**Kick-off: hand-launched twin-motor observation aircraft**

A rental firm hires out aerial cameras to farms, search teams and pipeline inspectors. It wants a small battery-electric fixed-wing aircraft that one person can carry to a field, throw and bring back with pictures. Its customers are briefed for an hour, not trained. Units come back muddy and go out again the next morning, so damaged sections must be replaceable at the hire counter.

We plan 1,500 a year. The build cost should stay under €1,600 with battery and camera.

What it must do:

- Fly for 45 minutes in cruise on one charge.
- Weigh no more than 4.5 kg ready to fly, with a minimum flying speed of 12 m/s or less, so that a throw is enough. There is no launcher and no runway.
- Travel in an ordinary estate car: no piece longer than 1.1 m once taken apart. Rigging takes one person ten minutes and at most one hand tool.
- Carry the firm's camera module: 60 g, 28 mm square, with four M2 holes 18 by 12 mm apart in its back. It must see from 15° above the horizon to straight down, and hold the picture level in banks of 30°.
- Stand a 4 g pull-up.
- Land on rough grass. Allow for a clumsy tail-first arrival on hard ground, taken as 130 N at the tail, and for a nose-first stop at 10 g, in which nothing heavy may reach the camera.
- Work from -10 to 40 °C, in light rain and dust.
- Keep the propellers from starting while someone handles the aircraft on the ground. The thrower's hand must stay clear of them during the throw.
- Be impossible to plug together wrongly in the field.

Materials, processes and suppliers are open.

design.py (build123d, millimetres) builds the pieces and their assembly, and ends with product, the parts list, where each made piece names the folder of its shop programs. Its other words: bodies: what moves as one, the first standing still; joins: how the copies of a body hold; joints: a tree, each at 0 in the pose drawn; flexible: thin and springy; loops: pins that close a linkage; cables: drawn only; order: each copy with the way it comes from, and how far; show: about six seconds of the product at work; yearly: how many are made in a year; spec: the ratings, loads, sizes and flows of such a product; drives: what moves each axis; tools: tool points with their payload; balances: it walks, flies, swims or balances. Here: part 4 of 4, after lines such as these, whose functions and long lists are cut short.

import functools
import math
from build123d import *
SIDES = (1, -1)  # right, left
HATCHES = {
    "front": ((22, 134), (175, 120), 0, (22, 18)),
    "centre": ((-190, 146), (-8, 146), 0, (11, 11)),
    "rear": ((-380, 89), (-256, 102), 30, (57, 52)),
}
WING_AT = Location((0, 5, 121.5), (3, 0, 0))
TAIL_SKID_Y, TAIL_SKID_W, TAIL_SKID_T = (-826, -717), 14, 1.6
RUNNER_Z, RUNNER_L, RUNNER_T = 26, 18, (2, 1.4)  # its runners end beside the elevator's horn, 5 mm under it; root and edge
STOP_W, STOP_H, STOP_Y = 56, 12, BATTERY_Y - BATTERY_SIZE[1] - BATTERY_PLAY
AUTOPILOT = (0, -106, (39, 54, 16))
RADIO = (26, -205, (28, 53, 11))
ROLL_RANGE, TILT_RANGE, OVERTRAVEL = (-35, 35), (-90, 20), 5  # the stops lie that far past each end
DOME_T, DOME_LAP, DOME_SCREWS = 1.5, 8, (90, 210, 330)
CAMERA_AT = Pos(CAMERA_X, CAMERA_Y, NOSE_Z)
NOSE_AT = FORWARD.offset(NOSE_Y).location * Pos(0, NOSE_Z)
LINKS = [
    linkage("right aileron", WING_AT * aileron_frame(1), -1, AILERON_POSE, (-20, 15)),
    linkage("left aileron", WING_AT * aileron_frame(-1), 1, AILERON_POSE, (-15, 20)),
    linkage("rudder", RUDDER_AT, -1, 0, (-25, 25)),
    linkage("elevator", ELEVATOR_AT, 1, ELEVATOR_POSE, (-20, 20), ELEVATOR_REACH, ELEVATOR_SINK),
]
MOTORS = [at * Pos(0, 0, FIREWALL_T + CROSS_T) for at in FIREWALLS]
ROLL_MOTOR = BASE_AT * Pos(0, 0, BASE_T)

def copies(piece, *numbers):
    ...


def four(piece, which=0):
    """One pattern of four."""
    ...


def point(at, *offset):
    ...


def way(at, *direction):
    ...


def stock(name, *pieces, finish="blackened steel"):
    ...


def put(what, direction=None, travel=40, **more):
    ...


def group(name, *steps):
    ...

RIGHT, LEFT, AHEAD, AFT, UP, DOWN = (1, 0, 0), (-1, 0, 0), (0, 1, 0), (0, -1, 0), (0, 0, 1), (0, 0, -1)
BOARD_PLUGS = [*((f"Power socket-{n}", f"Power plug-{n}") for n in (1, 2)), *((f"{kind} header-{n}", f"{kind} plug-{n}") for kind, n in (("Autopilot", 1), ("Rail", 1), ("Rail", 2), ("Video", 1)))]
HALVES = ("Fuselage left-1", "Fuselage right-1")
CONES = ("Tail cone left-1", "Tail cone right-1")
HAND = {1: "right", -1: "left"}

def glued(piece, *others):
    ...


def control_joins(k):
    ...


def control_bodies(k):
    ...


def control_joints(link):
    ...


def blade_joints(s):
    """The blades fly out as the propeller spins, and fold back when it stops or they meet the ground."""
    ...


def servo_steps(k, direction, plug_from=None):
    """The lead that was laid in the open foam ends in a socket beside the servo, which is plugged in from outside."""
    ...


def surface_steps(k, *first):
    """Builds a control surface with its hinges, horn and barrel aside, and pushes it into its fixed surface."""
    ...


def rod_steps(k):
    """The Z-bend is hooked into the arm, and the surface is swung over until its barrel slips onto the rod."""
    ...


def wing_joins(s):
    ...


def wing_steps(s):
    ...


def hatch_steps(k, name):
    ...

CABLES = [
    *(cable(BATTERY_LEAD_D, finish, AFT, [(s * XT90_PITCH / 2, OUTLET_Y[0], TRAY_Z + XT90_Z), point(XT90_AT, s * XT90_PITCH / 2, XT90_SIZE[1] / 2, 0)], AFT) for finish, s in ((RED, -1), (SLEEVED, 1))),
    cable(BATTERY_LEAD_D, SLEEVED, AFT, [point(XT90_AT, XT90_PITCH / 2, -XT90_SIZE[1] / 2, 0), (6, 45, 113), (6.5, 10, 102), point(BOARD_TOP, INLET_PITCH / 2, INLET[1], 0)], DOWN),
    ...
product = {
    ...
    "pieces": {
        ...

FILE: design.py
        **stock("TAPPING 2.2x6.5", "Dome screw", finish="stainless steel"),
        **stock("ISO4026 M3x4", "Grub screw"),
        **stock("ISO7089 M6", "Propeller washer", finish="zinc steel"),
        **stock("ISO7040 M6", "Propeller nut", finish="zinc steel"),
        **stock("INSERT M5x8", "Wing insert", finish="brass"),
        **stock("INSERT M3x4", "Tail insert", finish="brass"),
        **stock("BEARING 684", "Bearing outer ring", "Bearing inner ring", finish="steel"),
        **stock("ISO2338 4x10", "Pivot pin", finish="steel"),
        **stock("ISO2338 2x8", "Stop pin", finish="steel"),
    },
    "bodies": {
        "airframe": list(HALVES),
        **{f"{HAND[s]} propeller": [f"Motor rotor-{n}", f"Propeller {HAND[s]}-1", f"Propeller washer-{n}", f"Propeller nut-{n}"] for n, s in enumerate(SIDES, 1)},
        **{f"{hand} blade {n}": [f"Blade {hand}-{n}"] for hand in HAND.values() for n in (1, 2)},
        **{name: pieces for k in range(len(LINKS)) for name, pieces in control_bodies(k).items()},
        "yoke": ["Yoke-1", "Gimbal rotor-1", "Gimbal stator-2", "Bearing outer ring-1", "Cable bush-1", *four("Rotor screw"), *four("Stator screw", 1)],
        "camera": ["Cradle-1", "Camera-1", "Gimbal rotor-2", "Bearing inner ring-1", "Pivot pin-1", "Stop pin-1", *four("Rotor screw", 1), *four("Camera screw")],
    },
    "joins": [
        *glued(*HALVES), *glued(*CONES),
        *(join for half in HALVES for join in glued(half, "Belly skid-1", "Nose bulkhead-1", "Bulkhead-1", "Bulkhead-2", "Battery tray-1", "Satellite shelf-1", "Main body sleeve-1", "Rear body sleeve-1", "Nose frame-1", "Tail socket-1", "Antenna-1", *copies("Vent filter", 1, 2), *copies("Latch catch", *range(1, 7)))),
        *glued("Battery tray-1", "Nose bulkhead-1", "Bulkhead-1", "Battery stop-1", "Video transmitter-1", "Mount driver-1", *copies("Cable clip", 1, 2)),
        *glued("Plug patch-1", "Battery-1", "Battery plug-1"), *glued("Safety button-1", "Fuselage right-1"), *glued("Arming socket-1", "Fuselage left-1"), *glued("Satellite unit-1", "Satellite shelf-1"),
        *glued("Avionics tray-1", "Bulkhead-1", "Bulkhead-2", "Damping pad-1", "Receiver-1", "Receiver antenna-1", "Telemetry radio-1"), *glued("Autopilot-1", "Damping pad-1"),
        *(join for k, name in enumerate(HATCHES) for join in glued(f"{name.capitalize()} hatch-1", *copies("Latch hook", 2 * k + 1, 2 * k + 2))),
        *([f"Latch hook-{n}", f"Latch catch-{n}", "snap"] for n in range(1, 7)),
        *([strap, held, "tie"] for strap in copies("Battery strap", 1, 2) for held in ("Battery-1", "Battery tray-1")),  # cinched through the tray and closed by hook and loop
        *([socket, "Power board-1", "solder"] for socket, _ in BOARD_PLUGS),
        *wing_joins(1), *wing_joins(-1), *glued("Pitot tube-1", "Wing left-1"), *glued("Sensor lid-1", "Wing cover left-1", "Airspeed sensor-1"),
        *glued("Joint socket-3", "Tail socket-1"), *glued("Joint plug-3", "Tail spigot-1"),
        *(join for cone in CONES for join in glued(cone, "Tail spigot-1", "Tail seat-1", "Fin-1")),
        *([f"{nut}-{n}", host, "press"] for nut, host in (("Tail insert", "Tail spigot-1"), ("Seat nut", "Tail seat-1")) for n in (1, 2)),
        *glued("Tailplane-1", "Tailplane spar-1", "Tail bush-1", "Tail bush-2"), *glued("Fin-1", "Fin spar-1"), *glued("Elevator joiner-1", "Elevator left-1", "Elevator right-1"), *glued("Horn-4", "Elevator left-1"),
        *(join for k in range(len(LINKS)) for join in control_joins(k)),
        *glued("Yoke-1", "Bearing outer ring-1", "Cable bush-1"), *glued("Cradle-1", "Pivot pin-1", "Stop pin-1"), ["Pivot pin-1", "Bearing inner ring-1", "press"], *glued("Long pushrod-1", "Pushrod sleeve-1"),
    ],

    "joints": [
        *({"name": f"{HAND[s]} propeller", "type": "hinge", "on": "airframe", "moves": f"{HAND[s]} propeller", "at": point(at), "axis": way(at, 0, 0, s)} for s, at in zip(SIDES, MOTORS)),
        *blade_joints(1), *blade_joints(-1),
        *(joint for link in LINKS for joint in control_joints(link)),
        {"name": "camera roll", "type": "hinge", "on": "airframe", "moves": "yoke", "at": point(ROLL_MOTOR), "axis": AHEAD, "range": list(ROLL_RANGE)},
        {"name": "camera tilt", "type": "hinge", "on": "yoke", "moves": "camera", "at": point(CAMERA_AT), "axis": RIGHT, "range": list(TILT_RANGE)},
    ],
    "loops": [{"between": [link["name"] + " pushrod", link["name"]], "at": point(link["barrel"]), "axis": way(link["at"], *RIGHT)} for link in LINKS],
    "drives": [
        *({"joint": f"{HAND[s]} propeller", "by": [f"Motor stator-{n}", f"Motor rotor-{n}"], "rated": 0.3, "peak": 0.4, "speed": 60000, "brake": False} for n, s in enumerate(SIDES, 1)),
        *({"joint": link["name"], "by": [f"Servo-{n}", f"Servo arm-{n}"], "rated": 0.2, "peak": 0.5, "speed": 270, "brake": False} for n, link in enumerate(LINKS, 1)),
        *({"joint": f"camera {axis}", "by": [f"Gimbal stator-{n}", f"Gimbal rotor-{n}"], "rated": 0.015, "peak": 0.025, "speed": 90, "brake": False} for n, axis in enumerate(("roll", "tilt"), 1)),
    ],
    # 14.8 V, 75 A at launch: battery with its 100 A fuse, XT90, arming plug in the plus lead, power board with its shunt, then XT60, 40 A wing plug and inlet plug to each speed controller,
    #   and three phases to each motor (27 A, 36 A peak). The XT90 lies on the battery, right under the front hatch; the arming plug is out while it is joined or parted.
    # 5 V, 3 A: board to autopilot, with current and voltage sensing; its sockets feed and read receiver, radio, satellite unit and, by a lead of its own, the airspeed sensor.
    # 6 V, 3 A, wings: board to the autopilot's left servo rail; wing looms to the two aileron servos (2.6 A at stall) and the throttle inputs.
    # 6 V, 3 A, tail: a second converter to the right servo rail; tail loom to rudder and elevator servos (2.6 A at stall).
    # 12 V, 3 A: board to mount driver and video transmitter. Roll and tilt leads carry phases and encoder; the camera's grey lead takes its inertial sensor
    # to the mount driver.
    # A wing plug's signal contacts: servo 3, throttle 2, airspeed sensor 4, one spare.
    # The safety button gates the two throttle outputs in the autopilot's output stage; the servos stay live. It acts when held for 2 s, and not in flight,
    #   where a switch on the pilot's transmitter cuts the motors.
    # Looms and leads have several cores, each with its own return; those for tilt and camera twist in the hollow shafts of the mount.
    # Leads in wings and tail are laid before the foam is glued shut, with spare length to draw each plug and the pitot hoses out through its opening.
    "cables": CABLES,
    "order": [
        put("Fuselage left-1"), put(["Front stiffener-2", "Rear stiffener-2"], RIGHT, 80),
        group("trays", put("Battery tray-1"), put(["Battery stop-1", *copies("Cable clip", 1, 2)], UP), put(four("Standoff"), UP), put(four("Standoff screw"), DOWN),
              put("Nose bulkhead-1", AHEAD), put("Bulkhead-1", AFT), put("Avionics tray-1", AFT), put("Bulkhead-2", AFT, 120), put("Damping pad-1", UP)),
        put("@trays", RIGHT, 100),
        group("nose", put("Nose frame-1"), put(four("Damper"), AHEAD), put(four("Damper screw"), AFT)), put("@nose", RIGHT, 80),
        group("tail socket", put("Tail socket-1"), put("Joint socket-3", AHEAD)), put("@tail socket", RIGHT, 80),
        put(["Satellite shelf-1", *copies("Latch catch", *range(1, 7))], RIGHT, 80),
        group("right half", put("Fuselage right-1"), put(["Front stiffener-1", "Rear stiffener-1"], LEFT, 80)), put("@right half", RIGHT, 100),
        put(["Main body sleeve-1", "Rear body sleeve-1"], RIGHT, 160),
        *(step for n, s in enumerate(SIDES, 1) for step in (group(f"{HAND[s]} flank", put(f"Root rib {HAND[-s]}-{n}"), put(f"Joint socket-{n}", (-s, 0, 0))), put(f"@{HAND[s]} flank", (s, 0, 0)))),
        put("Belly skid-1", DOWN), put(copies("Vent filter", 1, 2), DOWN), put("Safety button-1", RIGHT), put(["Arming socket-1", "Arming plug-1"], LEFT), put("Antenna-1", UP),
        # The electronics go in, and come out, through the hatches. Each plug is put with its socket; in the workshop the arming socket follows the board, and its plug stays out until the propellers are on
        group("board", put("Power board-1"), *(put(list(pair), UP) for pair in BOARD_PLUGS)),
        put("@board", path=[[0, 0, 12], [0, 120, 0], [0, 0, 120]]), put(four("Board screw"), UP, 130),
        put(["Video transmitter-1", "Mount driver-1"], path=[[0, 0, 14], [0, 60, 0], [0, 0, 130]]),
        put("Telemetry radio-1", path=[[0, 0, 6], [0, AUTOPILOT[1] - RADIO[1], 0], [0, 0, 130]]),
        put("Receiver antenna-1", path=[[0, 0, 2], [0, -40, 0], [0, 0, 130]]),
        put(["Autopilot-1", "Receiver-1"], UP, 130),
        put("Satellite unit-1", UP, 100),
        group("camera mount", put("Mount base-1"), put(["Gimbal stator-1", "Gimbal rotor-1"], AHEAD), put(four("Stator screw"), AFT), put("Yoke-1", AHEAD), put(four("Rotor screw"), AHEAD),
              group("camera", put("Cradle-1"), put(["Gimbal stator-2", "Gimbal rotor-2"], RIGHT), put(four("Rotor screw", 1), LEFT, 8), put("Camera-1", AHEAD), put(four("Camera screw"), AFT)),
              put("@camera", AHEAD), put(four("Stator screw", 1), RIGHT), put("Cable bush-1", RIGHT), put("Stop pin-1", LEFT),
              group("pivot", put(["Bearing outer ring-1", "Bearing inner ring-1"]), put("Pivot pin-1", LEFT)), put("@pivot", LEFT)),
        put("@camera mount", AHEAD, 80), put(four("Base nut"), AHEAD), put("Dome-1", AHEAD, 70),
        *(put(f"Dome screw-{n}", way(NOSE_AT * Rot(0, 0, a), *RIGHT)) for n, a in enumerate(DOME_SCREWS, 1)),
        group("tail", put("Tail cone left-1"),
              group("spigot", put("Tail spigot-1"), put("Tail insert-1", RIGHT), put("Tail insert-2", LEFT), put("Joint plug-3", AFT, 50)), put("@spigot", RIGHT, 60),
              group("seat", put("Tail seat-1"), put(copies("Seat nut", 1, 2), UP)), put("@seat", RIGHT),
              put("Tail cone right-1", RIGHT, 60), *servo_steps(3, DOWN),
              group("fin", put("Fin-1"), put("Fin spar-1", LEFT), *servo_steps(2, RIGHT, LEFT), *surface_steps(2, put("Rudder-1")), *rod_steps(2)), put("@fin", UP),
              group("tailplane", put("Tailplane-1"), put(["Tailplane spar-1", *copies("Tail bush", 1, 2)], DOWN),
                    *surface_steps(3, put("Elevator joiner-1"), put(["Elevator left-1", "Elevator right-1"], way(LINKS[3]["surface"], *DOWN)))),
              put("@tailplane", DOWN), put("Tail skid-1", DOWN), put(copies("Tailplane screw", 1, 2), DOWN), *rod_steps(3)),
        put("@tail", AFT, 60), put("Tail screw-1", RIGHT), put("Tail screw-2", LEFT),
        put(["Main joiner-1", "Rear joiner-1"], RIGHT, 500), *wing_steps(1), *wing_steps(-1),
        put("Battery-1", path=[[0, 0, STOP_H + 3], [0, -17, 0], [0, 0, 120]]), put(copies("Battery strap", 1, 2), in_place="threaded"),
        put("Plug patch-1", UP, 80), put(["Battery plug-1", "Battery socket-1"], UP, 80),
        *(step for k, name in enumerate(HATCHES) for step in hatch_steps(k, name)),
        *(put(piece, way(WING_AT, *AHEAD)) for piece in (*([f"Propeller {hand}-1", *copies(f"Blade {hand}", 1, 2)] for hand in HAND.values()), copies("Propeller washer", 1, 2), copies("Propeller nut", 1, 2))),
    ],
    "show": [
        {"move": {"right aileron": 25, "left aileron": 30, "rudder": 25, "elevator": 26, "camera tilt": 20}, "seconds": 1.2},
        {"move": {"right aileron": -10, "left aileron": -5, "rudder": -25, "elevator": -14, "camera tilt": -45, "right propeller": 360, "left propeller": 360}, "seconds": 1.2},
        {"move": {"right aileron": 10, "left aileron": 10, "rudder": 0, "elevator": 6, "camera tilt": -90, "camera roll": 35, "right propeller": 1440, "left propeller": 1440}, "seconds": 1.2, "steady": True},
        {"move": {"camera roll": -35, "right propeller": 2880, "left propeller": 2880}, "seconds": 1.2, "steady": True},
        {"move": {"right aileron": 0, "left aileron": 0, "elevator": 0, "camera tilt": 0, "camera roll": 0, "right propeller": 4320, "left propeller": 4320}, "seconds": 1.2, "steady": True},
    ],
    "tools": [{"on": "Camera-1", "at": point(CAMERA_AT), "payload_kg": 0}],
    "spec": {
        "grams": 3500,
        "size": [2000, 1165, None], "volts": 14.8, "watts": 150, "run_hours": 0.75,  # in cruise
        "loads": [*({"on": f"Wing {HAND[s]}-1", "newtons": 75, "way": UP, "at": point(WING_AT, s * 450, -80, 20)} for s in SIDES),
                  {"on": "Tail skid-1", "newtons": 130, "way": UP, "at": [TAIL_SKID_W / 2 - 1, TAIL_SKID_Y[0] + RUNNER_L / 2, RUNNER_Z]}],  # a landing tail first on hard ground
    },
}
